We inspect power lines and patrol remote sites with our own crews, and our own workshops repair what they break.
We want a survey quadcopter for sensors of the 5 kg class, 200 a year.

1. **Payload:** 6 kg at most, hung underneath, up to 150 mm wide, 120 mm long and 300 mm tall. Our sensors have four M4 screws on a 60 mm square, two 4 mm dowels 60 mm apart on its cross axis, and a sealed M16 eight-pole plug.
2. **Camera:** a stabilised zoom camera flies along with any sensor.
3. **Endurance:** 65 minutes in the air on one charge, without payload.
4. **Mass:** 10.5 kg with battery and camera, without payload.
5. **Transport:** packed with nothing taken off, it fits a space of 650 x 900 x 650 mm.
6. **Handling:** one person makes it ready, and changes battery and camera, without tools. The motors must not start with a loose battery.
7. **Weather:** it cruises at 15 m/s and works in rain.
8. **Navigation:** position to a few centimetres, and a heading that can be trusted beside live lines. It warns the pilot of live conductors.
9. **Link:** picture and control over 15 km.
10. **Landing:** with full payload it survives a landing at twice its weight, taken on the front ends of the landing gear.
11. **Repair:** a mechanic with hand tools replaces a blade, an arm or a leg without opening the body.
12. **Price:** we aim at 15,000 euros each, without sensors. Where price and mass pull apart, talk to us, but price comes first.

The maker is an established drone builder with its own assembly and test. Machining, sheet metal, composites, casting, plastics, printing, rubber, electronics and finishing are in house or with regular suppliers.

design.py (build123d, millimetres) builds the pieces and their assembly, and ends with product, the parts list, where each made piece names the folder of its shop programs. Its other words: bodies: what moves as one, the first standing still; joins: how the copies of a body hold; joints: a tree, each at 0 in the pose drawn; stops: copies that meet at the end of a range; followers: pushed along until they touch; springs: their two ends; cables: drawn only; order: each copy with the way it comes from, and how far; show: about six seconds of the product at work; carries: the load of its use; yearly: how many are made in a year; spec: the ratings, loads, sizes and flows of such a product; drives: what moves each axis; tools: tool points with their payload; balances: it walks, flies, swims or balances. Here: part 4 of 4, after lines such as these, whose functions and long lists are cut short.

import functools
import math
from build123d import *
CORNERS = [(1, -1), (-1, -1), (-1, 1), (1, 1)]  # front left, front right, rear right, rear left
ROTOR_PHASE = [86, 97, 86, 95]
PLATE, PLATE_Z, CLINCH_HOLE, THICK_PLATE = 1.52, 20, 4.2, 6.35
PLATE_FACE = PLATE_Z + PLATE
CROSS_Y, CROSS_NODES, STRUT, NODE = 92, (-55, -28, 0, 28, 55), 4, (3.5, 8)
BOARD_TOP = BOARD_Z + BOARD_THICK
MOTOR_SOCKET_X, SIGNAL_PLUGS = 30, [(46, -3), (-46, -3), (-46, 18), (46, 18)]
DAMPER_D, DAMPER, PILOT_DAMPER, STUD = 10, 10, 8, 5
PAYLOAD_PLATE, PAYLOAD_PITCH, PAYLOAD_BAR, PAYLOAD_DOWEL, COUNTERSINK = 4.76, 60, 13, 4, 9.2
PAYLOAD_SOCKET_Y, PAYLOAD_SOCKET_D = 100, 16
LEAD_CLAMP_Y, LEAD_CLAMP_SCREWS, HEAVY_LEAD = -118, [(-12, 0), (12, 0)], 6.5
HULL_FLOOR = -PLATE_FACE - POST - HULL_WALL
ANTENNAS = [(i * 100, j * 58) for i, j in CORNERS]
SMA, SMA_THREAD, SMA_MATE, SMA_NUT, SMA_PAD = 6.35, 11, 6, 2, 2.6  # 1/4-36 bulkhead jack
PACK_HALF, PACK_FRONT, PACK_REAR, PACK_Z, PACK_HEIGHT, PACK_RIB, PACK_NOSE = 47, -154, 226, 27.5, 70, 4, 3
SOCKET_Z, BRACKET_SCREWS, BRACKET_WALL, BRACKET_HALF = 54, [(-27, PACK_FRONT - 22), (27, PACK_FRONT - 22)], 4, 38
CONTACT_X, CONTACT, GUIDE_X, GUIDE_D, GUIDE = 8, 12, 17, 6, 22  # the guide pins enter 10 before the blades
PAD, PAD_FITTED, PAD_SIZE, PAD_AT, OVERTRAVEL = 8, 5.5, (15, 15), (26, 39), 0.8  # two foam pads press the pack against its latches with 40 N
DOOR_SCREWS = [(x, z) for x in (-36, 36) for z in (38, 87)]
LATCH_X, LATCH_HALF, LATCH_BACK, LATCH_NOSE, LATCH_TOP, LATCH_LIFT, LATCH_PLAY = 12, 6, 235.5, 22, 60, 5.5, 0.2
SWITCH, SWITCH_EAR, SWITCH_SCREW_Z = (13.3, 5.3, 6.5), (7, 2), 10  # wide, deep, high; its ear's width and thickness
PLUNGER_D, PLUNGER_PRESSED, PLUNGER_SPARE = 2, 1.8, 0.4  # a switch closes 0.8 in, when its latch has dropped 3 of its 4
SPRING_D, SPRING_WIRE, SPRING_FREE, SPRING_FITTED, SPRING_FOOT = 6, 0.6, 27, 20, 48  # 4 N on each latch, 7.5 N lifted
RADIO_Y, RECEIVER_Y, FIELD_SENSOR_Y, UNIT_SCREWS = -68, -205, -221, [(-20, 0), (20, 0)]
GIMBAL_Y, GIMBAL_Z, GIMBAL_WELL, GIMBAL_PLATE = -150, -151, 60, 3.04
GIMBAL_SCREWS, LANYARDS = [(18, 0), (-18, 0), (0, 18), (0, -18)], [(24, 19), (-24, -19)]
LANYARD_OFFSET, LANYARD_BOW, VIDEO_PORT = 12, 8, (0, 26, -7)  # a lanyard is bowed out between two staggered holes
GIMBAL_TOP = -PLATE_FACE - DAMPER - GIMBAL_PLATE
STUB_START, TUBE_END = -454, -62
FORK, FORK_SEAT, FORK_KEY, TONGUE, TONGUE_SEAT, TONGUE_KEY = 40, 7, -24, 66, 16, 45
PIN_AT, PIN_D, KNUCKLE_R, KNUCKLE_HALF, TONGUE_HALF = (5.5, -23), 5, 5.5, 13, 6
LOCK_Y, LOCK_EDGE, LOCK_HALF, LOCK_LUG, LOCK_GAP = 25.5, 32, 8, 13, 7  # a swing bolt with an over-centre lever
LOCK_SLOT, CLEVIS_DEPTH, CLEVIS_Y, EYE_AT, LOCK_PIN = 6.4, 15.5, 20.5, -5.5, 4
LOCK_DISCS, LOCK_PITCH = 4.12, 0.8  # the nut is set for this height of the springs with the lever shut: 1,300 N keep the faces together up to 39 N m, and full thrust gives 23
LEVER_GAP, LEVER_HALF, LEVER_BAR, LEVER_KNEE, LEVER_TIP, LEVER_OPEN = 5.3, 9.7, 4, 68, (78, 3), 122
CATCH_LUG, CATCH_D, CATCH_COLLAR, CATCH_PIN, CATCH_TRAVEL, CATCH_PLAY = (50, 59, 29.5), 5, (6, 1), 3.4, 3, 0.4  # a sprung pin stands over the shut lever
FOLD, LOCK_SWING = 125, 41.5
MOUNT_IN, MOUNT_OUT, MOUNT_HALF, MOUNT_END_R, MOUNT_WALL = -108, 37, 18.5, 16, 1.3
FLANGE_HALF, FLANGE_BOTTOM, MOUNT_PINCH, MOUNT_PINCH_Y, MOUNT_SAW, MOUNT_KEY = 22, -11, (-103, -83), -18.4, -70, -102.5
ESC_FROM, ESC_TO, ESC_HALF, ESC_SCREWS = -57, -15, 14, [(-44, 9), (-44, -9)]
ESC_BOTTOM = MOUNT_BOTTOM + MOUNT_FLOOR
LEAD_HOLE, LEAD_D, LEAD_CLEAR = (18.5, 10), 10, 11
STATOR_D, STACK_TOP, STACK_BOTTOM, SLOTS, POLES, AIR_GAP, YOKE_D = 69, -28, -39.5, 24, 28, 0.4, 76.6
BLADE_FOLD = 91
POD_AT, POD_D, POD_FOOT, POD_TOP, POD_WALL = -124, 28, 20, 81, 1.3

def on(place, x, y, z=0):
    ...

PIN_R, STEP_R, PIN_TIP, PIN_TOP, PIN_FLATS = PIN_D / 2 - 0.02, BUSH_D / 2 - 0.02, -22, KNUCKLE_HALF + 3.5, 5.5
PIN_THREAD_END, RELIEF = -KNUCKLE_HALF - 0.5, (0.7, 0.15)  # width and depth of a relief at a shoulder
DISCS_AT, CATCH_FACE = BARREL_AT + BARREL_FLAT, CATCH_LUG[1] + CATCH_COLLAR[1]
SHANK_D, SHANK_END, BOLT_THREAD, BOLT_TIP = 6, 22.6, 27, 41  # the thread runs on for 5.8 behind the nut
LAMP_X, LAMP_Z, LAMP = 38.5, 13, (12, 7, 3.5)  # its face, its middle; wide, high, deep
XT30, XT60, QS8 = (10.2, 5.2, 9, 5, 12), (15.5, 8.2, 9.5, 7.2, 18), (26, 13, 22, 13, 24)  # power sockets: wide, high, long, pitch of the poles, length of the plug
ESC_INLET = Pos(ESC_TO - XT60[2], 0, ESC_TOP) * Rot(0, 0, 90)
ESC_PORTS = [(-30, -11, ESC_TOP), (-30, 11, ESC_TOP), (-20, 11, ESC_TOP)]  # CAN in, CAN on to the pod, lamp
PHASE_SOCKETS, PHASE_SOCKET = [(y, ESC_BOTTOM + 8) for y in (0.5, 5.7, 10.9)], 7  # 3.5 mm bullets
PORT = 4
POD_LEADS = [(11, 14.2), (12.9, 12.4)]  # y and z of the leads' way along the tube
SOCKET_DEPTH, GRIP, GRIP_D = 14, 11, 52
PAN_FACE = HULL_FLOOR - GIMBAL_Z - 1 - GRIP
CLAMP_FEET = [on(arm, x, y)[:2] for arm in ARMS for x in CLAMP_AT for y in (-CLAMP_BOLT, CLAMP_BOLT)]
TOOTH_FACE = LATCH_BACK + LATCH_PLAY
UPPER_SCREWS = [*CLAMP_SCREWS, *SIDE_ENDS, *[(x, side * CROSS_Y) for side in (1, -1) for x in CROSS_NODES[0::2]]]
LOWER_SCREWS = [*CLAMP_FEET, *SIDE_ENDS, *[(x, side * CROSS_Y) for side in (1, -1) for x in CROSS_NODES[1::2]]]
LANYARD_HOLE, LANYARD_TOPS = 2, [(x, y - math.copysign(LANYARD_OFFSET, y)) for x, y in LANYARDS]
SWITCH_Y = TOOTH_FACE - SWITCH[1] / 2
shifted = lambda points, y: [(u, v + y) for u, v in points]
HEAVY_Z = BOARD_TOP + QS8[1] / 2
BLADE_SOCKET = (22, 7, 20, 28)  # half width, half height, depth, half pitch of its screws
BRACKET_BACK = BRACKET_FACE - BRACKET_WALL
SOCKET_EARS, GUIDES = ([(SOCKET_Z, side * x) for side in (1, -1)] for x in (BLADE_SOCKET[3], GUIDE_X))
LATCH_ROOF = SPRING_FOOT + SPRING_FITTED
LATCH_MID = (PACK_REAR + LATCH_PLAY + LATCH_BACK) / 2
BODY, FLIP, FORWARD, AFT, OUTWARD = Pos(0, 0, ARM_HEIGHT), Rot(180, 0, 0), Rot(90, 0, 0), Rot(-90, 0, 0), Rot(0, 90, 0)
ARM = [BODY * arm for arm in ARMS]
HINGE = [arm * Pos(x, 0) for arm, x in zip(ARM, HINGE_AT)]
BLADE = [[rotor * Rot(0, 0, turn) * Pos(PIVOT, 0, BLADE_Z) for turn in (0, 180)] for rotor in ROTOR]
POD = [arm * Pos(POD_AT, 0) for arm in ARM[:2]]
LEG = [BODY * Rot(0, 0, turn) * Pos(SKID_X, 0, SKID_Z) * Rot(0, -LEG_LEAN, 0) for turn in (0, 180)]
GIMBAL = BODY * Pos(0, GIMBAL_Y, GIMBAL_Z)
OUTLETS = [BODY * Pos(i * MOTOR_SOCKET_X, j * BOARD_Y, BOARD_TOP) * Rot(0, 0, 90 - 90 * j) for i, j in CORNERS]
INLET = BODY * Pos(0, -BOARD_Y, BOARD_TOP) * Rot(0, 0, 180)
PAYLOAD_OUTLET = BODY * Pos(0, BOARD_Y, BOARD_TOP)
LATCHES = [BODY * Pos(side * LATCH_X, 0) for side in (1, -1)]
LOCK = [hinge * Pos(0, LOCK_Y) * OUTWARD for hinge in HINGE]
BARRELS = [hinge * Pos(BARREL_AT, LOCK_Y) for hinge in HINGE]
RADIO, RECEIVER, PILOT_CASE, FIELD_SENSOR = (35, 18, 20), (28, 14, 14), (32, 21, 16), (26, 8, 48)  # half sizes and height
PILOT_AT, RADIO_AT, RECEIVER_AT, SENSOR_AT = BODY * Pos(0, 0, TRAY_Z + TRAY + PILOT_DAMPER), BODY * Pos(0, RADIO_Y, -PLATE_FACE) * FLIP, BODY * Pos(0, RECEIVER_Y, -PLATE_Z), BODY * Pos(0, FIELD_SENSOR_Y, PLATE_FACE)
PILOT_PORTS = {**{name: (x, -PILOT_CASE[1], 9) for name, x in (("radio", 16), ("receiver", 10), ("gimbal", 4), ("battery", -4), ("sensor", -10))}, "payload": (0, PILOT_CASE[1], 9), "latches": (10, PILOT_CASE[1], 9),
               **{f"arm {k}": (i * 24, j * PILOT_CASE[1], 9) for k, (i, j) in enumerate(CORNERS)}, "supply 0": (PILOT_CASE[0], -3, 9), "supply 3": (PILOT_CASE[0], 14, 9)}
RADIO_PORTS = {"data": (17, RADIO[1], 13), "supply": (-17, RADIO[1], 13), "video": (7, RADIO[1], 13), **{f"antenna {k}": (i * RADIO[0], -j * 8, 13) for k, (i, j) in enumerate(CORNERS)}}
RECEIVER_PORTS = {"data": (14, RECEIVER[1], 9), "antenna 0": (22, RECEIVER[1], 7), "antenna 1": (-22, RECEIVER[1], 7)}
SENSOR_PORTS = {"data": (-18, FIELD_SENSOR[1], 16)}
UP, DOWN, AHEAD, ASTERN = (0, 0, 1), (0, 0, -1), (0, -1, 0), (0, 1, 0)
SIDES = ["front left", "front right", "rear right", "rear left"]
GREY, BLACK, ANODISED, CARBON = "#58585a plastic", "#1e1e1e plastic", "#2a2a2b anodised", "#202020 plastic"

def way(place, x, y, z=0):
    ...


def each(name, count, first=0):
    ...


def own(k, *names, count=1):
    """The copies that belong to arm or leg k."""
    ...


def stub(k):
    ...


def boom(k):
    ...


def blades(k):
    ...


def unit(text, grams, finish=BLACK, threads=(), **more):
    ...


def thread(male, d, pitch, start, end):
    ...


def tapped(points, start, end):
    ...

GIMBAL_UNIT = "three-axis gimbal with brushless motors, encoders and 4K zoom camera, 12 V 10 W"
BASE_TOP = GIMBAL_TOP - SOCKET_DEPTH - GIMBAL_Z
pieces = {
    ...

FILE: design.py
    "Field sensor": unit("electric field sensor 5 V 0.3 W", 25, threads=tapped(UNIT_SCREWS, 0, 5.5)),
    "Motor socket": unit("XT60PW board connector 60 A", 4, "yellow plastic"),
    "Motor plug": unit("XT60 cable plug 60 A", 4, "yellow plastic"),
    "Controller plug": unit("XT60 cable plug 60 A", 4, "yellow plastic"),
    "Supply socket": unit("QS8 board connector, 110 A continuous, 180 A peak", 16),
    "Supply plug": unit("QS8 cable plug, 110 A continuous, 180 A peak", 16),
    "Payload outlet": unit("XT30PW board connector 15 A", 1.5, "yellow plastic"),
    "Payload plug": unit("XT30 cable plug 15 A", 1, "yellow plastic"),
    "Payload socket": unit("sealed circular panel socket M16, 8 poles, 60 V 5 A", 8, threads=[thread(True, PAYLOAD_SOCKET_D, 0.75, (0, 0, 0), (0, 0, 8))]),
    "Payload socket nut": unit("panel nut M16 x 0.75", 1, threads=[thread(False, PAYLOAD_SOCKET_D, 0.75, (0, 0, 0), (0, 0, 3))]),
    "Battery socket": unit("anti-spark blade connector 150 A with guide pins and CAN contacts", 28, threads=[thread(False, 3, 0.5, (x, BRACKET_BACK, z), (x, BRACKET_BACK - 5, z)) for z, x in SOCKET_EARS]),
    # Thirteen semi-solid pouches of 26 Ah at 320 Wh/kg and 610 Wh/l weigh 3,920 g and fill 345 of the case's 380; case, board and contacts add 800 g
    "Battery": unit("hard-cased semi-solid lithium-ion battery pack 13S 48.2 V 1250 Wh 5C with protection BMS, fuse, thermistor and power switch", 4720,
                    threads=[thread(False, 3, 0.5, (x, PACK_REAR, z), (x, PACK_REAR - 7, z)) for x, z in DOOR_SCREWS]),
    "Gimbal socket": unit("gimbal quick-release socket with supply, serial and Ethernet contacts", 35, threads=[*tapped(GIMBAL_SCREWS, 0, -6), thread(False, 42, 1, (0, 0, -SOCKET_DEPTH), (0, 0, -8))]),
    "Gimbal base": unit(GIMBAL_UNIT, 130, threads=[thread(True, 42, 1, (0, 0, BASE_TOP), (0, 0, BASE_TOP + 5.5))]),
    "Gimbal pan arm": unit(GIMBAL_UNIT, 105, GREY),
    "Gimbal roll yoke": unit(GIMBAL_UNIT, 85, GREY),
    "Camera": unit(GIMBAL_UNIT, 307, GREY),
    "Camera window": unit(GIMBAL_UNIT, 3, "#0c0c0c plastic"),
}
pieces["Lock screw"]["threads"] = [thread(True, PIN_D, LOCK_PITCH, (0, 0, BOLT_THREAD), (0, 0, BOLT_TIP))]
pieces["Hinge pin"]["threads"] = [thread(True, PIN_D, LOCK_PITCH, (0, 0, PIN_THREAD_END), (0, 0, PIN_TIP))]

SWITCHES = ["left switch", "right switch"]
CATCHES = ["left latch", "right latch"]
bodies = {"frame": ["Lower plate-1"], "battery": ["Battery-1", "Battery door-1", "Door gasket-1", *each("Door screw", 4), *each("Latch spring", 2)], **{name: own(k, "Battery latch") for k, name in enumerate(CATCHES)},
          **{name: own(k, "Switch plunger") for k, name in enumerate(SWITCHES)}, "gimbal pan": ["Gimbal pan arm-1"], "gimbal roll": ["Gimbal roll yoke-1"], "camera": ["Camera-1", "Camera window-1"]}
joins = [["Nose panel-1", "Canopy-1", "glue"], ["Nose window-1", "Nose panel-1", "glue"], ["Top panel-1", "Canopy-1", "glue"], ["Roof plug-1", "Canopy-1", "snap"], ["Door gasket-1", "Battery door-1", "glue"],
         ["Supply socket-1", "Power board-1", "solder"], ["Supply plug-1", "Supply socket-1", "press"], ["Payload outlet-1", "Power board-1", "solder"], ["Payload plug-1", "Payload outlet-1", "press"],
         *[[copy, "Socket bracket-1", "glue"] for copy in each("Battery pad", 2)],
         *[[copy, "Canopy-1", "press"] for copy in each("Shell insert", 8)], *[[copy, "Upper plate-1", "press"] for copy in each("Clinch nut", 8)]]
joints = [
    {"name": "pan", "type": "hinge", "on": "frame", "moves": "gimbal pan", "at": on(GIMBAL, 0, 0, PAN_FACE), "axis": UP, "range": [-320, 320]},
    {"name": "roll", "type": "hinge", "on": "gimbal pan", "moves": "gimbal roll", "at": on(GIMBAL, 0, 55), "axis": ASTERN, "range": [-45, 45]},
    {"name": "tilt", "type": "hinge", "on": "gimbal roll", "moves": "camera", "at": on(GIMBAL, 0, 0), "axis": (-1, 0, 0), "range": [-120, 30]},
    {"name": "battery", "type": "slide", "on": "frame", "moves": "battery", "at": on(BODY, 0, 0, PACK_Z), "axis": ASTERN, "range": [-OVERTRAVEL, 410], "comes_out": True,
     "after": {name: LATCH_LIFT for name in CATCHES}, "holds_by": ["Battery latch-1", "Latch post-1"]},
    *[{"name": name, "type": "slide", "on": "battery", "moves": name, "at": on(place, 0, LATCH_MID, SPRING_FOOT), "axis": UP, "range": [0, LATCH_LIFT]} for name, place in zip(CATCHES, LATCHES)],
    *[{"name": name, "type": "slide", "on": "frame", "moves": name, "at": on(place, 0, SWITCH_Y, PLATE_Z), "axis": UP, "range": [-PLUNGER_SPARE, PLUNGER_PRESSED]} for name, place in zip(SWITCHES, LATCHES)]]
followers = [{"joint": name, "between": own(k, "Switch plunger", "Battery latch"), "toward": 1} for k, name in enumerate(SWITCHES)]
stops = [{"joint": "battery", "at": -OVERTRAVEL, "between": ["Battery-1", "Socket bracket-1"]},
         *[{"joint": name, "at": lift, "between": [*bodies[name], "Battery door-1"]} for name in CATCHES for lift in (0, LATCH_LIFT)]]
springs = [{"copy": f"Latch spring-{k + 1}", "from": [name, on(place, 0, LATCH_MID, SPRING_FOOT)], "to": ["battery", on(place, 0, LATCH_MID, LATCH_ROOF)]} for k, (name, place) in enumerate(zip(CATCHES, LATCHES))]
drives = [{"joint": joint, "by": by, "rated": torque, "peak": 2 * torque, "speed": 100} for joint, by, torque in (
    ("pan", ["Gimbal base-1", "Gimbal pan arm-1"], 0.1), ("roll", ["Gimbal pan arm-1", "Gimbal roll yoke-1"], 0.08), ("tilt", ["Gimbal roll yoke-1", "Camera-1"], 0.06))]
for k, side in enumerate(SIDES):
    pod = own(k, "Pod saddle", "Pod strap", "Helix antenna", "Antenna pod") + own(k, "Pod screw", "Pod nut", count=2) if k < 2 else []
    bodies[f"{side} arm"] = [boom(k), *own(k, "Hinge tongue", "Motor mount", "Mount cover", "Short cover screw", "Long cover screw", "Speed controller", "Controller plug", "Navigation lamp", "Motor base", "Stator", "Bearing spacer", "Lead bush"),
                             *own(k, "Catch body", "Mount key screw"), f"Hinge key screw-{2 * k + 2}",
                             *own(k, "Hinge bush", "Cam rest", "Tongue screw", "Mount screw", "Controller screw", "Bearing outer ring", count=2), *own(k, "Motor screw", count=4), *pod]
    bodies[f"{side} rotor"] = [*own(k, "Motor bell", "Magnet ring", "Motor shaft", "Bearing spring", "Shaft washer", "Shaft screw", "Propeller hub", "Hub plate"),
                               *own(k, "Bearing inner ring", "Blade springs", "Blade screw", "Blade nut", count=2), *own(k, "Hub screw", "Blade washer", count=4)]
    bodies[f"{side} lock bolt"], bodies[f"{side} lever"], bodies[f"{side} catch"] = own(k, "Lock screw", "Lock barrel", "Lock springs", "Lock nut"), own(k, "Lock lever"), own(k, "Catch pin")
    joins += [[*own(k, a, b), how] for a, b, how in (("Navigation lamp", "Mount cover", "glue"), ("Stator", "Motor base", "glue"), ("Magnet ring", "Motor bell", "glue"), ("Motor shaft", "Motor bell", "press"),
                                                     ("Motor plug", "Motor socket", "press"), ("Controller plug", "Speed controller", "press"), ("Catch body", "Hinge tongue", "press"), ("Lock pin", "Hinge fork", "press"),
                                                     ("Lead bush", "Motor mount", "snap"))]
    joins += [[copy, *own(k, seat), how] for name, seat, how in (("Hinge bush", "Hinge tongue", "press"), ("Cam rest", "Hinge tongue", "press"), ("Bearing outer ring", "Motor base", "glue")) for copy in own(k, name, count=2)]
    joins += [[copy, *own(k, "Motor shaft"), how] for copy, how in zip(own(k, "Bearing inner ring", count=2), ("glue", "press"))]
    joins += [[*own(k, "Motor socket"), "Power board-1", "solder"], [*own(k, "Arm grommet"), stub(k), "press"], [*own(k, "Hinge fork"), stub(k), "clamp"]]
    joins += [[copy, boom(k), "clamp"] for copy in own(k, "Hinge tongue", "Motor mount") + pod[:2]]
    joins += [[copy, stub(k), "clamp"] for copy in own(k, "Root clamp", count=2)]
    joins += [[copy, pod[0], "glue"] for copy in pod[2:4]]
    released = {f"{side} catch": CATCH_TRAVEL}
    opened = {**released, f"{side} lever": LEVER_OPEN}
    stowed = {**opened, f"{side} lock bolt": LOCK_SWING, f"{side} rotor": 90 - ROTOR_PHASE[k], f"{side} blade 1": 90, f"{side} blade 2": -90}
    joints += [
        {"name": f"{side} lock bolt", "type": "hinge", "on": "frame", "moves": f"{side} lock bolt", "at": on(HINGE[k], EYE_AT, LOCK_Y), "axis": UP, "range": [0, LOCK_SWING], "after": opened,
         "holds_by": [*own(k, "Lock lever"), f"Cam rest-{2 * k + 1}"]},
        {"name": f"{side} lever", "type": "hinge", "on": f"{side} lock bolt", "moves": f"{side} lever", "at": on(BARRELS[k], 0, 0), "axis": UP, "range": [0, LEVER_OPEN], "after": released, "holds_by": own(k, "Catch pin", "Lock lever")},
        {"name": f"{side} fold", "type": "hinge", "on": "frame", "moves": f"{side} arm", "at": on(HINGE[k], *PIN_AT), "axis": DOWN, "range": [0, FOLD], "after": stowed, "holds_by": [f"Hinge bush-{2 * k + 2}", *own(k, "Hinge fork")]},
        {"name": f"{side} catch", "type": "slide", "on": f"{side} arm", "moves": f"{side} catch", "at": on(LOCK[k], 0, 0, CATCH_FACE), "axis": way(ARM[k], -1, 0), "range": [0, CATCH_TRAVEL]},
        {"name": f"{side} rotor", "type": "hinge", "on": f"{side} arm", "moves": f"{side} rotor", "at": on(ARM[k], 0, 0, STACK_TOP), "axis": UP}]
    stops += [{"joint": f"{side} fold", "at": angle, "between": own(k, "Hinge fork", "Hinge tongue")} for angle in (0, FOLD)]
    stops += [{"joint": f"{side} lever", "at": angle, "between": [*own(k, "Lock lever"), copy]} for angle, copy in ((0, *own(k, "Hinge tongue")), (LEVER_OPEN, f"Cam rest-{2 * k + 1}"))]
    stops += [{"joint": f"{side} lock bolt", "at": angle, "between": own(k, "Lock screw", name)} for angle, name in ((0, "Hinge tongue"), (LOCK_SWING, "Hinge fork"))]
    drives.append({"joint": f"{side} rotor", "by": own(k, "Stator", "Magnet ring"), "rated": 1.8, "peak": 3.2, "speed": 25200})
    for n, (blade, eye, washer, place) in enumerate(zip(blades(k), own(k, "Blade bush", count=2), own(k, "Blade washer", count=4)[::2], BLADE[k]), 1):
        name = f"{side} blade {n}"
        bodies[name] = [blade, eye]
        joins.append([eye, blade, "press"])
        joints.append({"name": name, "type": "hinge", "on": f"{side} rotor", "moves": name, "at": on(place, 0, 0), "axis": UP, "range": [-BLADE_FOLD, BLADE_FOLD], "holds_by": [washer, blade]})
        stops += [{"joint": name, "at": angle, "between": [blade, *own(k, "Propeller hub")]} for angle in (-BLADE_FOLD, BLADE_FOLD)]
for k in range(2):
    joins += [[*own(k, "Leg socket", "Leg tube"), "clamp"], [*own(k, "Key pin", "Leg socket"), "press"], *[[*own(k, "Skid tee", tube), "glue"] for tube in ("Leg tube", "Skid tube")],
              *[[copy, *own(k, "Skid tube"), "press"] for copy in own(k, "Skid bumper", count=2)]]


def put(copies, source=UP, travel=30):
    return {"put": [copies] if isinstance(copies, str) else copies, "from": source, "travel": travel}


def group(name, first, *steps):
    return {"group": name, "steps": [{"put": [first]}, *steps]}


def bearing(n, source):
    return put([f"Bearing outer ring-{n}", f"Bearing inner ring-{n}"], source)


def plug_in(copies, end):
    """Down through the hatch, out to the board's edge, and home."""
    return {"put": copies, "path": [(0, end * 8, 0), (0, 0, 14), (0, -end * 22, 0), (0, 0, 30)]}


order = []
for k, side in enumerate(SIDES):
    one, two, outward = lambda name: f"{name}-{k + 1}", lambda name: own(k, name, count=2), lambda sign: way(ARM[k], sign, 0)
    washers = own(k, "Blade washer", count=4)
    order += [
        group(f"{side} bell", one("Motor bell"), put(one("Magnet ring")), put(one("Motor shaft")), bearing(2 * k + 2, UP)),
        group(f"{side} motor", one("Motor base"), bearing(2 * k + 1, DOWN), put(one("Bearing spacer"), DOWN), put(one("Stator"), DOWN), put(f"@{side} bell", DOWN),
              put(one("Bearing spring")), put(one("Shaft washer")), put(one("Shaft screw"))),
        group(f"{side} drive", one("Motor mount"), put(one("Speed controller")), put(two("Controller screw"), DOWN), put(f"@{side} motor", DOWN), put(own(k, "Motor screw", count=4)), put(one("Lead bush"))),
        group(f"{side} cover", one("Mount cover"), put(one("Navigation lamp"), outward(1))),
        group(f"{side} lever", one("Lock lever"), put(one("Lock barrel"))),
        group(f"{side} lock", one("Lock screw"), put(f"@{side} lever", outward(1)), *[{"put": [one(name)], "path": [outward(14), way(ARM[k], 0, 20)]} for name in ("Lock springs", "Lock nut")]),
        group(f"{side} hinge", one("Hinge tongue"), put(two("Hinge bush")[0]), put(two("Hinge bush")[1], DOWN), put(two("Cam rest"), outward(1), 60), put(own(k, "Catch body", "Catch pin"), outward(1)),
              put(one("Hinge fork"), outward(-1)), put(one("Hinge pin"), UP, 45), put(one("Disc springs"), DOWN), put(one("Pin nut"), DOWN)),
        *[group(f"{side} blade {n}", blade, put(eye)) for n, (blade, eye) in enumerate(zip(blades(k), two("Blade bush")), 1)],
        group(f"{side} propeller", one("Propeller hub"), put(two("Blade springs")), put(two("Blade screw")), put(washers[0::2], DOWN), put(f"@{side} blade 1", DOWN), put(f"@{side} blade 2", DOWN),
              put(washers[1::2], DOWN), put(one("Hub plate"), DOWN), put(two("Blade nut"), DOWN))]
for k in range(2):
    one, two = lambda name: f"{name}-{k + 1}", lambda name: own(k, name, count=2)
    order += [
        group(f"{SIDES[k]} pod", one("Pod saddle"), put(one("Helix antenna")), put(one("Antenna pod"), UP, 70)),
        group(f"leg socket {k + 1}", one("Leg socket"), put(one("Key pin"), way(LEG[k], 1, 0))),
        group(f"leg {k + 1}", one("Skid tee"), put(one("Skid tube"), AHEAD, 230), put(one("Leg tube"), way(LEG[k], 0, 0, 1), 40),
              put(two("Skid bumper")[0], way(LEG[k], 0, -1), 60), put(two("Skid bumper")[1], way(LEG[k], 0, 1), 60)),
        group(CATCHES[k], one("Battery latch"), put(one("Latch spring")))]
order += [
    group("board", "Power board-1", put([*each("Motor socket", 4), "Supply socket-1", "Payload outlet-1"])),
    group("pilot", "Flight controller-1", put(each("Damper", 4), DOWN), put("Controller tray-1", DOWN), put(each("Tray damper screw", 4), DOWN)),
    group("latch post", "Latch post-1", *[put(own(k, "Latch switch", "Switch plunger"), AHEAD) for k in range(2)], put(each("Switch screw", 2), AHEAD)),
    group("gimbal mount", "Gimbal plate-1", put("Gimbal socket-1", DOWN), put(each("Gimbal screw", 4)), put(each("Gimbal damper", 4))),
    group("deck", "Upper plate-1", put(each("Clinch nut", 8), DOWN), put("Field sensor-1"), put(each("Unit screw", 2, 4), DOWN)),
    group("battery socket", "Socket bracket-1", put("Battery socket-1", AHEAD, 40), put(each("Socket screw", 2), ASTERN), put(each("Battery pad", 2), ASTERN)),
    group("hull", "Lower hull-1", put(each("Antenna jack", 4), UP, 70), put(each("Jack nut", 4), DOWN), put(each("Link antenna", 4), DOWN), put("Payload socket-1", DOWN), put("Payload socket nut-1", UP, 70)),
    group("canopy", "Canopy-1", put(each("Shell insert", 8), DOWN), put("Roof plug-1"), put("Top panel-1"), put(each("Panel screw", 6), DOWN, 170), put("Nose panel-1", AHEAD, 60), put("Nose window-1", AHEAD)),
    group("door", "Battery door-1", put("Door gasket-1", AHEAD), *[put(f"@{name}", AHEAD, 40) for name in CATCHES]),
    group("battery", "Battery-1", put("@door", ASTERN), put(each("Door screw", 4), ASTERN)),
    {"put": ["Lower plate-1"]},
    put(each("Side frame", 2)), put(each("Frame screw", 4, len(CLAMP_FEET)), DOWN), put(each("Cross frame", 2)), put(each("Frame screw", 4, len(CLAMP_FEET) + 4), DOWN),
    put(each("Root clamp", 8)), put(each("Frame screw", len(CLAMP_FEET)), DOWN), put("@latch post"), put("Latch post screw-1", DOWN), put(each("Board spacer", 4)), put(each("Spacer screw", 4), DOWN),
    put("Radio-1", DOWN, 80), put(each("Unit screw", 2)), put("RTK receiver-1"), put(each("Unit screw", 2, 2), DOWN),
    put("Lead clamp-1"), put(each("Lead clamp screw", 2), DOWN), put("@gimbal mount", DOWN, 80), put(each("Damper screw", 4)),
    *[put(stub(k), way(ARM[k], 1, 0), 80) for k in range(4)],
    put("@deck"), put(each("Frame screw", len(UPPER_SCREWS), len(LOWER_SCREWS))), put(each("Root key screw", 4)), put(each("Clamp bolt", 8), UP, 40), put("Latch post screw-2"),
    put("@leg socket 1", DOWN), put("@leg socket 2", DOWN), put(each("Leg bolt", 8), UP, 65), put(each("Payload post", 4), DOWN), put(each("Post screw", 4), UP, 65),
    put("@board", UP, 50), put(each("Tray spacer", 4), UP, 50), put("@pilot"), put(each("Tray screw", 4)),
    plug_in(["Motor plug-1", "Motor plug-2", "Supply plug-1"], -1), plug_in(["Motor plug-3", "Motor plug-4", "Payload plug-1"], 1),
    put(["Left battery rail-1", "Right battery rail-1"]), put(each("Rail screw", 6)), put("@battery socket"), put(each("Bracket screw", 2))]
for k, side in enumerate(SIDES):
    one, two, outward, left = lambda name: f"{name}-{k + 1}", lambda name: own(k, name, count=2), way(ARM[k], 1, 0), way(ARM[k], 0, 1)
    order += [put(one("Arm grommet"), outward, 130), put(f"@{side} hinge", outward, 50), put(boom(k), outward, 65), put(two("Hinge key screw"), left), put(two("Fork screw")), put(two("Tongue screw")),
              {**put(f"@{side} lock", left), "aside": {one("Catch pin"): way(ARM[k], -CATCH_TRAVEL, 0)}}, put(one("Lock pin")),
              put(f"@{side} drive", outward, 60), put(one("Mount key screw"), left), put(two("Mount screw"), DOWN), {"put": [one("Controller plug")], "path": [way(ARM[k], -8, 0), (0, 0, 30)]},
              put(f"@{side} cover"), put(own(k, "Short cover screw", "Long cover screw"))]
    if k < 2:
        order += [put(f"@{side} pod"), put(one("Pod strap"), DOWN), put(two("Pod screw")), put(two("Pod nut"), DOWN)]
order += [put("@hull", DOWN, 110), put("Payload plate-1", DOWN), put(each("Payload screw", 4), DOWN)]
for k in range(2):
    order += [put(f"@leg {k + 1}", way(LEG[k], 0, 0, -1), 70), put(own(k, "Leg screw", count=2), way(LEG[k], 1, 0), 60)]
order += [put(["Gimbal base-1", "Gimbal pan arm-1", "Gimbal roll yoke-1", "Camera-1", "Camera window-1"], DOWN, 60), put("@canopy", UP, 130), put(each("Shell screw", 8), DOWN),
          {**put("@battery", ASTERN, 420), "aside": {copy: (0, 0, LATCH_LIFT) for copy in each("Battery latch", 2)}}]
for k, side in enumerate(SIDES):
    order += [put(f"@{side} propeller", DOWN), put(own(k, "Hub screw", count=4), DOWN)]


def cable(d, colour, *points):
    """Each point: body, place, position and heading in that place."""
    return {"d": d, "finish": colour if colour == "steel" else f"{colour} rubber", "through": [[body, on(place, *at), way(place, *heading)] for body, place, at, heading in points]}


def inside(*points):
    return [("frame", BODY, at, heading) for at, heading in points]


BUNDLE_R, COIL_R, COIL_START, COIL_PITCH, COIL_TURNS = 3.6, 9, 70, 29, 4


def through_arm(k, angle):
    """Straight through stub and hinge, then coiled in the outer tube: 105 of slack for the 51 that a fold draws out."""
    arm, spoke = f"{SIDES[k]} arm", lambda r, turn: (r * math.cos(math.radians(angle + turn)), r * math.sin(math.radians(angle + turn)))
    points = [(body, place, (x, *spoke(BUNDLE_R, 0)), (1, 0, 0)) for body, place, x in (("frame", ARM[k], STUB_START - 2), ("frame", HINGE[k], -8), (arm, HINGE[k], 6))]
    for n in range(4 * COIL_TURNS + 1):
        r = BUNDLE_R + (COIL_R - BUNDLE_R) * min(n, 4, 4 * COIL_TURNS - n) / 4
        points.append((arm, HINGE[k], (COIL_START + n * COIL_PITCH / 4, *spoke(r, 90 * n)), (COIL_PITCH / math.tau, *spoke(r, 90 * n + 90))))
    return points


def backward(points):
    return [(body, place, at, tuple(-c for c in heading)) for body, place, at, heading in points[::-1]]


def port(place, case, at, up=0):
    """Where a lead leaves its plug on a module."""
    x, y, z = at
    u, v = (math.copysign(1, x), 0) if abs(x) == case[0] else (0, math.copysign(1, y))
    return [("frame", place, (x + u * PORT, y + v * PORT, z + up), (u, v, 0))]


def pilot(name, up=0):
    return port(PILOT_AT, PILOT_CASE, PILOT_PORTS[name], up)


def notch(x, z, end=-1):
    """Between two struts of a cross frame, to which the looms are tied."""
    return inside(((x, end * CROSS_Y, z), (0, end, 0)))


# Electrics
# 48.2 V: the battery's switch and protection, blade connector, two 8 AWG leads, QS8, shunt on the power board; 44 A in loaded hover, 106 A for seconds, of the 130 that the pack gives.
#   Four XT60 outlets feed the speed controllers by 14 AWG pairs. Each controller is limited to 25 A from the supply at any voltage; it drives its motor by three phase leads, 42 A peak, and its lamp by a pair.
#   An XT30 outlet with a 5 A fuse feeds the payload's socket.
# 5 V, 1 A, twice over: two converters on the power board feed the flight controller, which feeds RTK receiver and field sensor, each by a supply and a data lead.
# 12 V, 1 A, twice over: one converter feeds the radio, one the gimbal with its three motors, drivers and encoders, through its socket.
# Signals: the flight controller reaches each speed controller, the compasses in the pods and the battery by CAN, radio and gimbal by serial leads,
#   and the payload's socket with serial data, trigger and the receiver's time pulse; each antenna has its coaxial lead, and those from the pods part under the motor cover.
#   The two latch switches lie in series on the flight controller's arming input: the motors start only with both latches down behind their teeth. In flight an open loop only warns.
# The rotors have no brake or encoder. The remote's motor stop disarms the controllers, and the battery's button cuts all power.
PLUG_Z, SOCKET_BACK, PAYLOAD_TOP, PAIR = BOARD_TOP + 4.5, PACK_FRONT - BLADE_SOCKET[2], HULL_FLOOR + 12, (-1.7, 1.7)
cables = []
for k, (i, j) in enumerate(CORNERS):
    arm = f"{SIDES[k]} arm"
    housed = lambda *points: [(arm, ARM[k], at, heading) for at, heading in points]
    can_in, can_out, lamp_out = [(x, y, z + PORT) for x, y, z in ESC_PORTS]
    for pole, colour in ((1, "red"), (-1, "black")):
        cables.append(cable(3.2, colour, ("frame", OUTLETS[k], (-pole * XT60[3] / 2, XT60[4], XT60[1] / 2), ASTERN), *notch(i * 28 - pole * j * 2.5, -2, j), *through_arm(k, 90 - 90 * pole),
                            (arm, ARM[k] * ESC_INLET, (pole * XT60[3] / 2, XT60[4], XT60[1] / 2), AHEAD)))
    cables.append(cable(2.5, "white", *pilot(f"arm {k}"), *notch(i * 30, 5, j), *through_arm(k, 90), *housed(((-42, -8, 8), (1, -0.3, 0)), (can_in, DOWN))))
    # A braided sleeve keeps the loom together across the hinge, and an elastic cord, tied through the mount's window, draws it back as the arm opens.
    cables.append(cable(2 * BUNDLE_R + 4, "black", *[(body, HINGE[k], (x, 0, 0), (1, 0, 0)) for body, x in (("frame", -FORK), ("frame", -8), (arm, 6), (arm, COIL_START))]))
    cables.append(cable(1.5, "black", (arm, HINGE[k], (COIL_START, 0, 0), (1, 0, 0)), *housed(((TUBE_END - 4, 0, 0), (1, 0, 0)), ((-46, -13.5, 1), (1, -0.2, 0)), ((-14, -15.8, -4), (1, 0, -0.5)), ((-6, MOUNT_WALL - MOUNT_HALF, FLANGE_BOTTOM - 0.7), (0.3, -1, 0)))))
    for n, (y, z) in enumerate(PHASE_SOCKETS):
        x = LEAD_HOLE[0] + 2.7 * (n - 1)
        cables.append(cable(2.5, "black", *housed(((ESC_TO + PHASE_SOCKET, y, z), (1, 0, 0)), ((x - 9, (y + LEAD_HOLE[1]) / 2, z + 1 + 1.5 * n), (1, 0.2, 0)), ((x, LEAD_HOLE[1], ESC_BOTTOM + 1), DOWN), ((x, LEAD_HOLE[1], STACK_TOP + 2.5), DOWN))))
    for y, colour in ((4.45, "red"), (5.55, "black")):  # their loop lets the cover lift
        cables.append(cable(1, colour, *housed(((lamp_out[0] + y - 5, *lamp_out[1:]), UP), ((-8, y - 8, 11), (0.3, -1, 0)), ((6, y - 15, 6), (1, 0, 0)), ((20, y, LAMP_Z), (1, 0.2, 0)), ((LAMP_X - LAMP[2], y, LAMP_Z), (1, 0, 0)))))
    bypass = [((i * 48, -30, -45), ASTERN), ((i * 45, 30, -55), ASTERN)] if j > 0 else []  # and a loop that lets the hull come down
    cables.append(cable(1.8, "black", *port(RADIO_AT, RADIO, RADIO_PORTS[f"antenna {k}"]), *inside(*bypass, ((i * 75, j * 125, -55), (i, j * 0.5, 0)), ((i * 105, j * 90, -42), (0, -j, 0)), ((*ANTENNAS[k], HULL_FLOOR + SMA_PAD + 8), DOWN))))
    if k < 2:
        coax, compass = [[(arm, POD[k], (x, 7, POD_FOOT + 5), DOWN), (arm, POD[k], (10, *lead), (1, 0, 0)), (arm, ARM[k], (-56, *lead), (1, 0, 0))] for x, lead in zip((0, -3), POD_LEADS)]
        cables.append(cable(1.8, "black", *compass, *housed((can_out, DOWN))))
        coupling = [((x, -1, 5.5), (-1, 0, 0)) for x in (-25, -47)]
        cables.append(cable(5, "black", *housed(*coupling)))  # coaxial plug and socket in a rubber sleeve: the arm comes off with the body closed
        cables.append(cable(1.8, "black", *coax, *housed(((-25, 9, 13), (1, 0, 0)), ((-18.7, 4, 9.25), (0, -1, -0.75)), *coupling), *backward(through_arm(k, 270)),
                            *inside(((i * 33, -116, -4), (-i, -1, 0)), ((i * 24, -150, -10), AHEAD)), *backward(port(RECEIVER_AT, RECEIVER, RECEIVER_PORTS[f"antenna {k}"]))))
for pole, colour in ((1, "red"), (-1, "black")):
    cables.append(cable(HEAVY_LEAD, colour, *inside(((-pole * CONTACT_X, SOCKET_BACK, SOCKET_Z), AHEAD), ((-pole * 9, SOCKET_BACK - 23, 23), DOWN), ((-pole * 8, SOCKET_BACK, HEAVY_Z), ASTERN),
                                                     ((-pole * QS8[3] / 2, LEAD_CLAMP_Y - 8, HEAVY_Z), ASTERN)), ("frame", INLET, (pole * QS8[3] / 2, QS8[4], QS8[1] / 2), AHEAD)))
    x = pole * XT30[3] / 2
    cables.append(cable(2, colour, ("frame", PAYLOAD_OUTLET, (x, XT30[4], XT30[1] / 2), ASTERN), *notch(x, -7, 1), *inside(((x, 150, -28), DOWN), ((x, PAYLOAD_SOCKET_Y, PAYLOAD_TOP), DOWN))))
cables += [cable(3, "white", *inside(((*SIGNAL_PLUGS[k], PLUG_Z), UP)), *backward(pilot(f"supply {k}"))) for k in (0, 3)]
to_gimbal = lambda x: inside(((x, -135, 7), (0, -1, -0.5)), ((x, GIMBAL_Y, -16), DOWN), ((x, GIMBAL_Y, GIMBAL_TOP), DOWN))
to_radio = lambda side, name: [*notch(side * 21, 4), *inside(((side * 21, -107, -18), DOWN)), *backward(port(RADIO_AT, RADIO, RADIO_PORTS[name]))]
cables += [cable(3, "white", *points) for points in (
    [*inside(((*SIGNAL_PLUGS[1], PLUG_Z), UP), ((-45, -18, 9), AHEAD)), *notch(-26, 12), *to_gimbal(-2)],
    [*inside(((*SIGNAL_PLUGS[2], PLUG_Z), UP), ((-50, 0, 13), AHEAD)), *to_radio(-1, "supply")],
    [*pilot("radio"), *to_radio(1, "data")],
    [*pilot("gimbal"), *notch(14, 13), *to_gimbal(2)],
    *[[*pilot("receiver", up), *notch(20, 12 + up), *inside(((17, -145, 8 + up), AHEAD)), *backward(port(RECEIVER_AT, RECEIVER, RECEIVER_PORTS["data"], up))] for up in PAIR],
    *[[*pilot("sensor", up), *notch(-20, 12 + up), *inside(((-18, -175, 10 + up), AHEAD), ((-18, -195, 25 + up), (0, -1, 1.6))), *backward(port(SENSOR_AT, FIELD_SENSOR, SENSOR_PORTS["data"], up))] for up in PAIR],
    [*pilot("battery"), *notch(-14, 13), *inside(((0, SOCKET_BACK, 12), AHEAD), ((0, SOCKET_BACK - 18, 32), UP), ((0, SOCKET_BACK, SOCKET_Z), ASTERN))],
    [*pilot("payload"), *notch(0, -1, 1), *inside(((0, 154, -28), DOWN), ((0, PAYLOAD_SOCKET_Y - 3, PAYLOAD_TOP), DOWN))],
    [*port(BODY * Pos(0, GIMBAL_Y, GIMBAL_TOP), (None,), VIDEO_PORT), *inside(((-8, -107, -58), DOWN), ((2, -106, -70), (1, 0, 0)), ((12, -105, -56), UP)), *backward(port(RADIO_AT, RADIO, RADIO_PORTS["video"]))])]  # its loop leaves the gimbal free on its mounts
to_switch = lambda x: inside(((x, TOOTH_FACE - SWITCH[1], PLATE_Z - SWITCH[2] / 2), ASTERN))
cables += [cable(1.2, "white", *pilot("latches", side), *notch(side * 8, -9, 1), *inside(((side * 14, 180, 4), (0, 1, 0.3))), *to_switch(side * (LATCH_X + 4))) for side in (1, -1)]
cables.append(cable(1.2, "white", *backward(to_switch(LATCH_X - 4)), *inside(((0, TOOTH_FACE - 14, PLATE_Z - SWITCH[2] / 2), (-1, 0, 0))), *to_switch(4 - LATCH_X)))
for (x, y), (_, top) in zip(shifted(LANYARDS, GIMBAL_Y), shifted(LANYARD_TOPS, GIMBAL_Y)):  # lanyards with swaged ends catch the gimbal if a mount tears; they stay slack until it has dropped 9, and it sags 1.2
    bow = ((x + math.copysign(LANYARD_BOW, x), (y + top) / 2, -PLATE_FACE - DAMPER / 2), (0, y - top, 0))
    cables.append(cable(1, "steel", *inside(((x, top, -PLATE_Z), DOWN), ((x, top, -PLATE_FACE), DOWN), bow, ((x, y, GIMBAL_TOP + GIMBAL_PLATE), DOWN), ((x, y, GIMBAL_TOP), DOWN))))


def spin(turns):
    return {f"{side} rotor": 360 * turns * (-1) ** k for k, side in enumerate(SIDES)}

product = {
    "name": "CT Survey Compact quadcopter",
    "yearly": 200,
    "balances": True,
    "pieces": pieces,
    "bodies": bodies,
    "joins": joins,
    "joints": joints,
    "stops": stops,
    "followers": followers,
    "springs": springs,
    "drives": drives,
    "tools": [{"on": "Payload plate-1", "at": on(BODY, 0, 0, HULL_FLOOR - PAYLOAD_PLATE), "payload_kg": 6}],
    "carries": [{"on": ["Payload plate-1"], "newtons": 60}],
    "cables": cables,
    "order": order,
    "show": [{"move": spin(1), "seconds": 1, "steady": True},
             {"move": {**spin(4), "tilt": -90}, "seconds": 1.5, "steady": True},
             {"move": {**spin(8), "pan": 140, "roll": 20, "tilt": -45}, "seconds": 1.5, "steady": True},
             {"move": {**spin(12), "pan": -140, "roll": -20}, "seconds": 2, "steady": True},
             {"move": {**spin(14), "pan": 0, "roll": 0, "tilt": 0}, "seconds": 1.5, "steady": True}],
    "spec": {"grams": 10500, "volts": 48.2, "run_hours": 1.08, "mates": [["Payload plate-1", f"holes {PAYLOAD_PITCH}"]]},
}
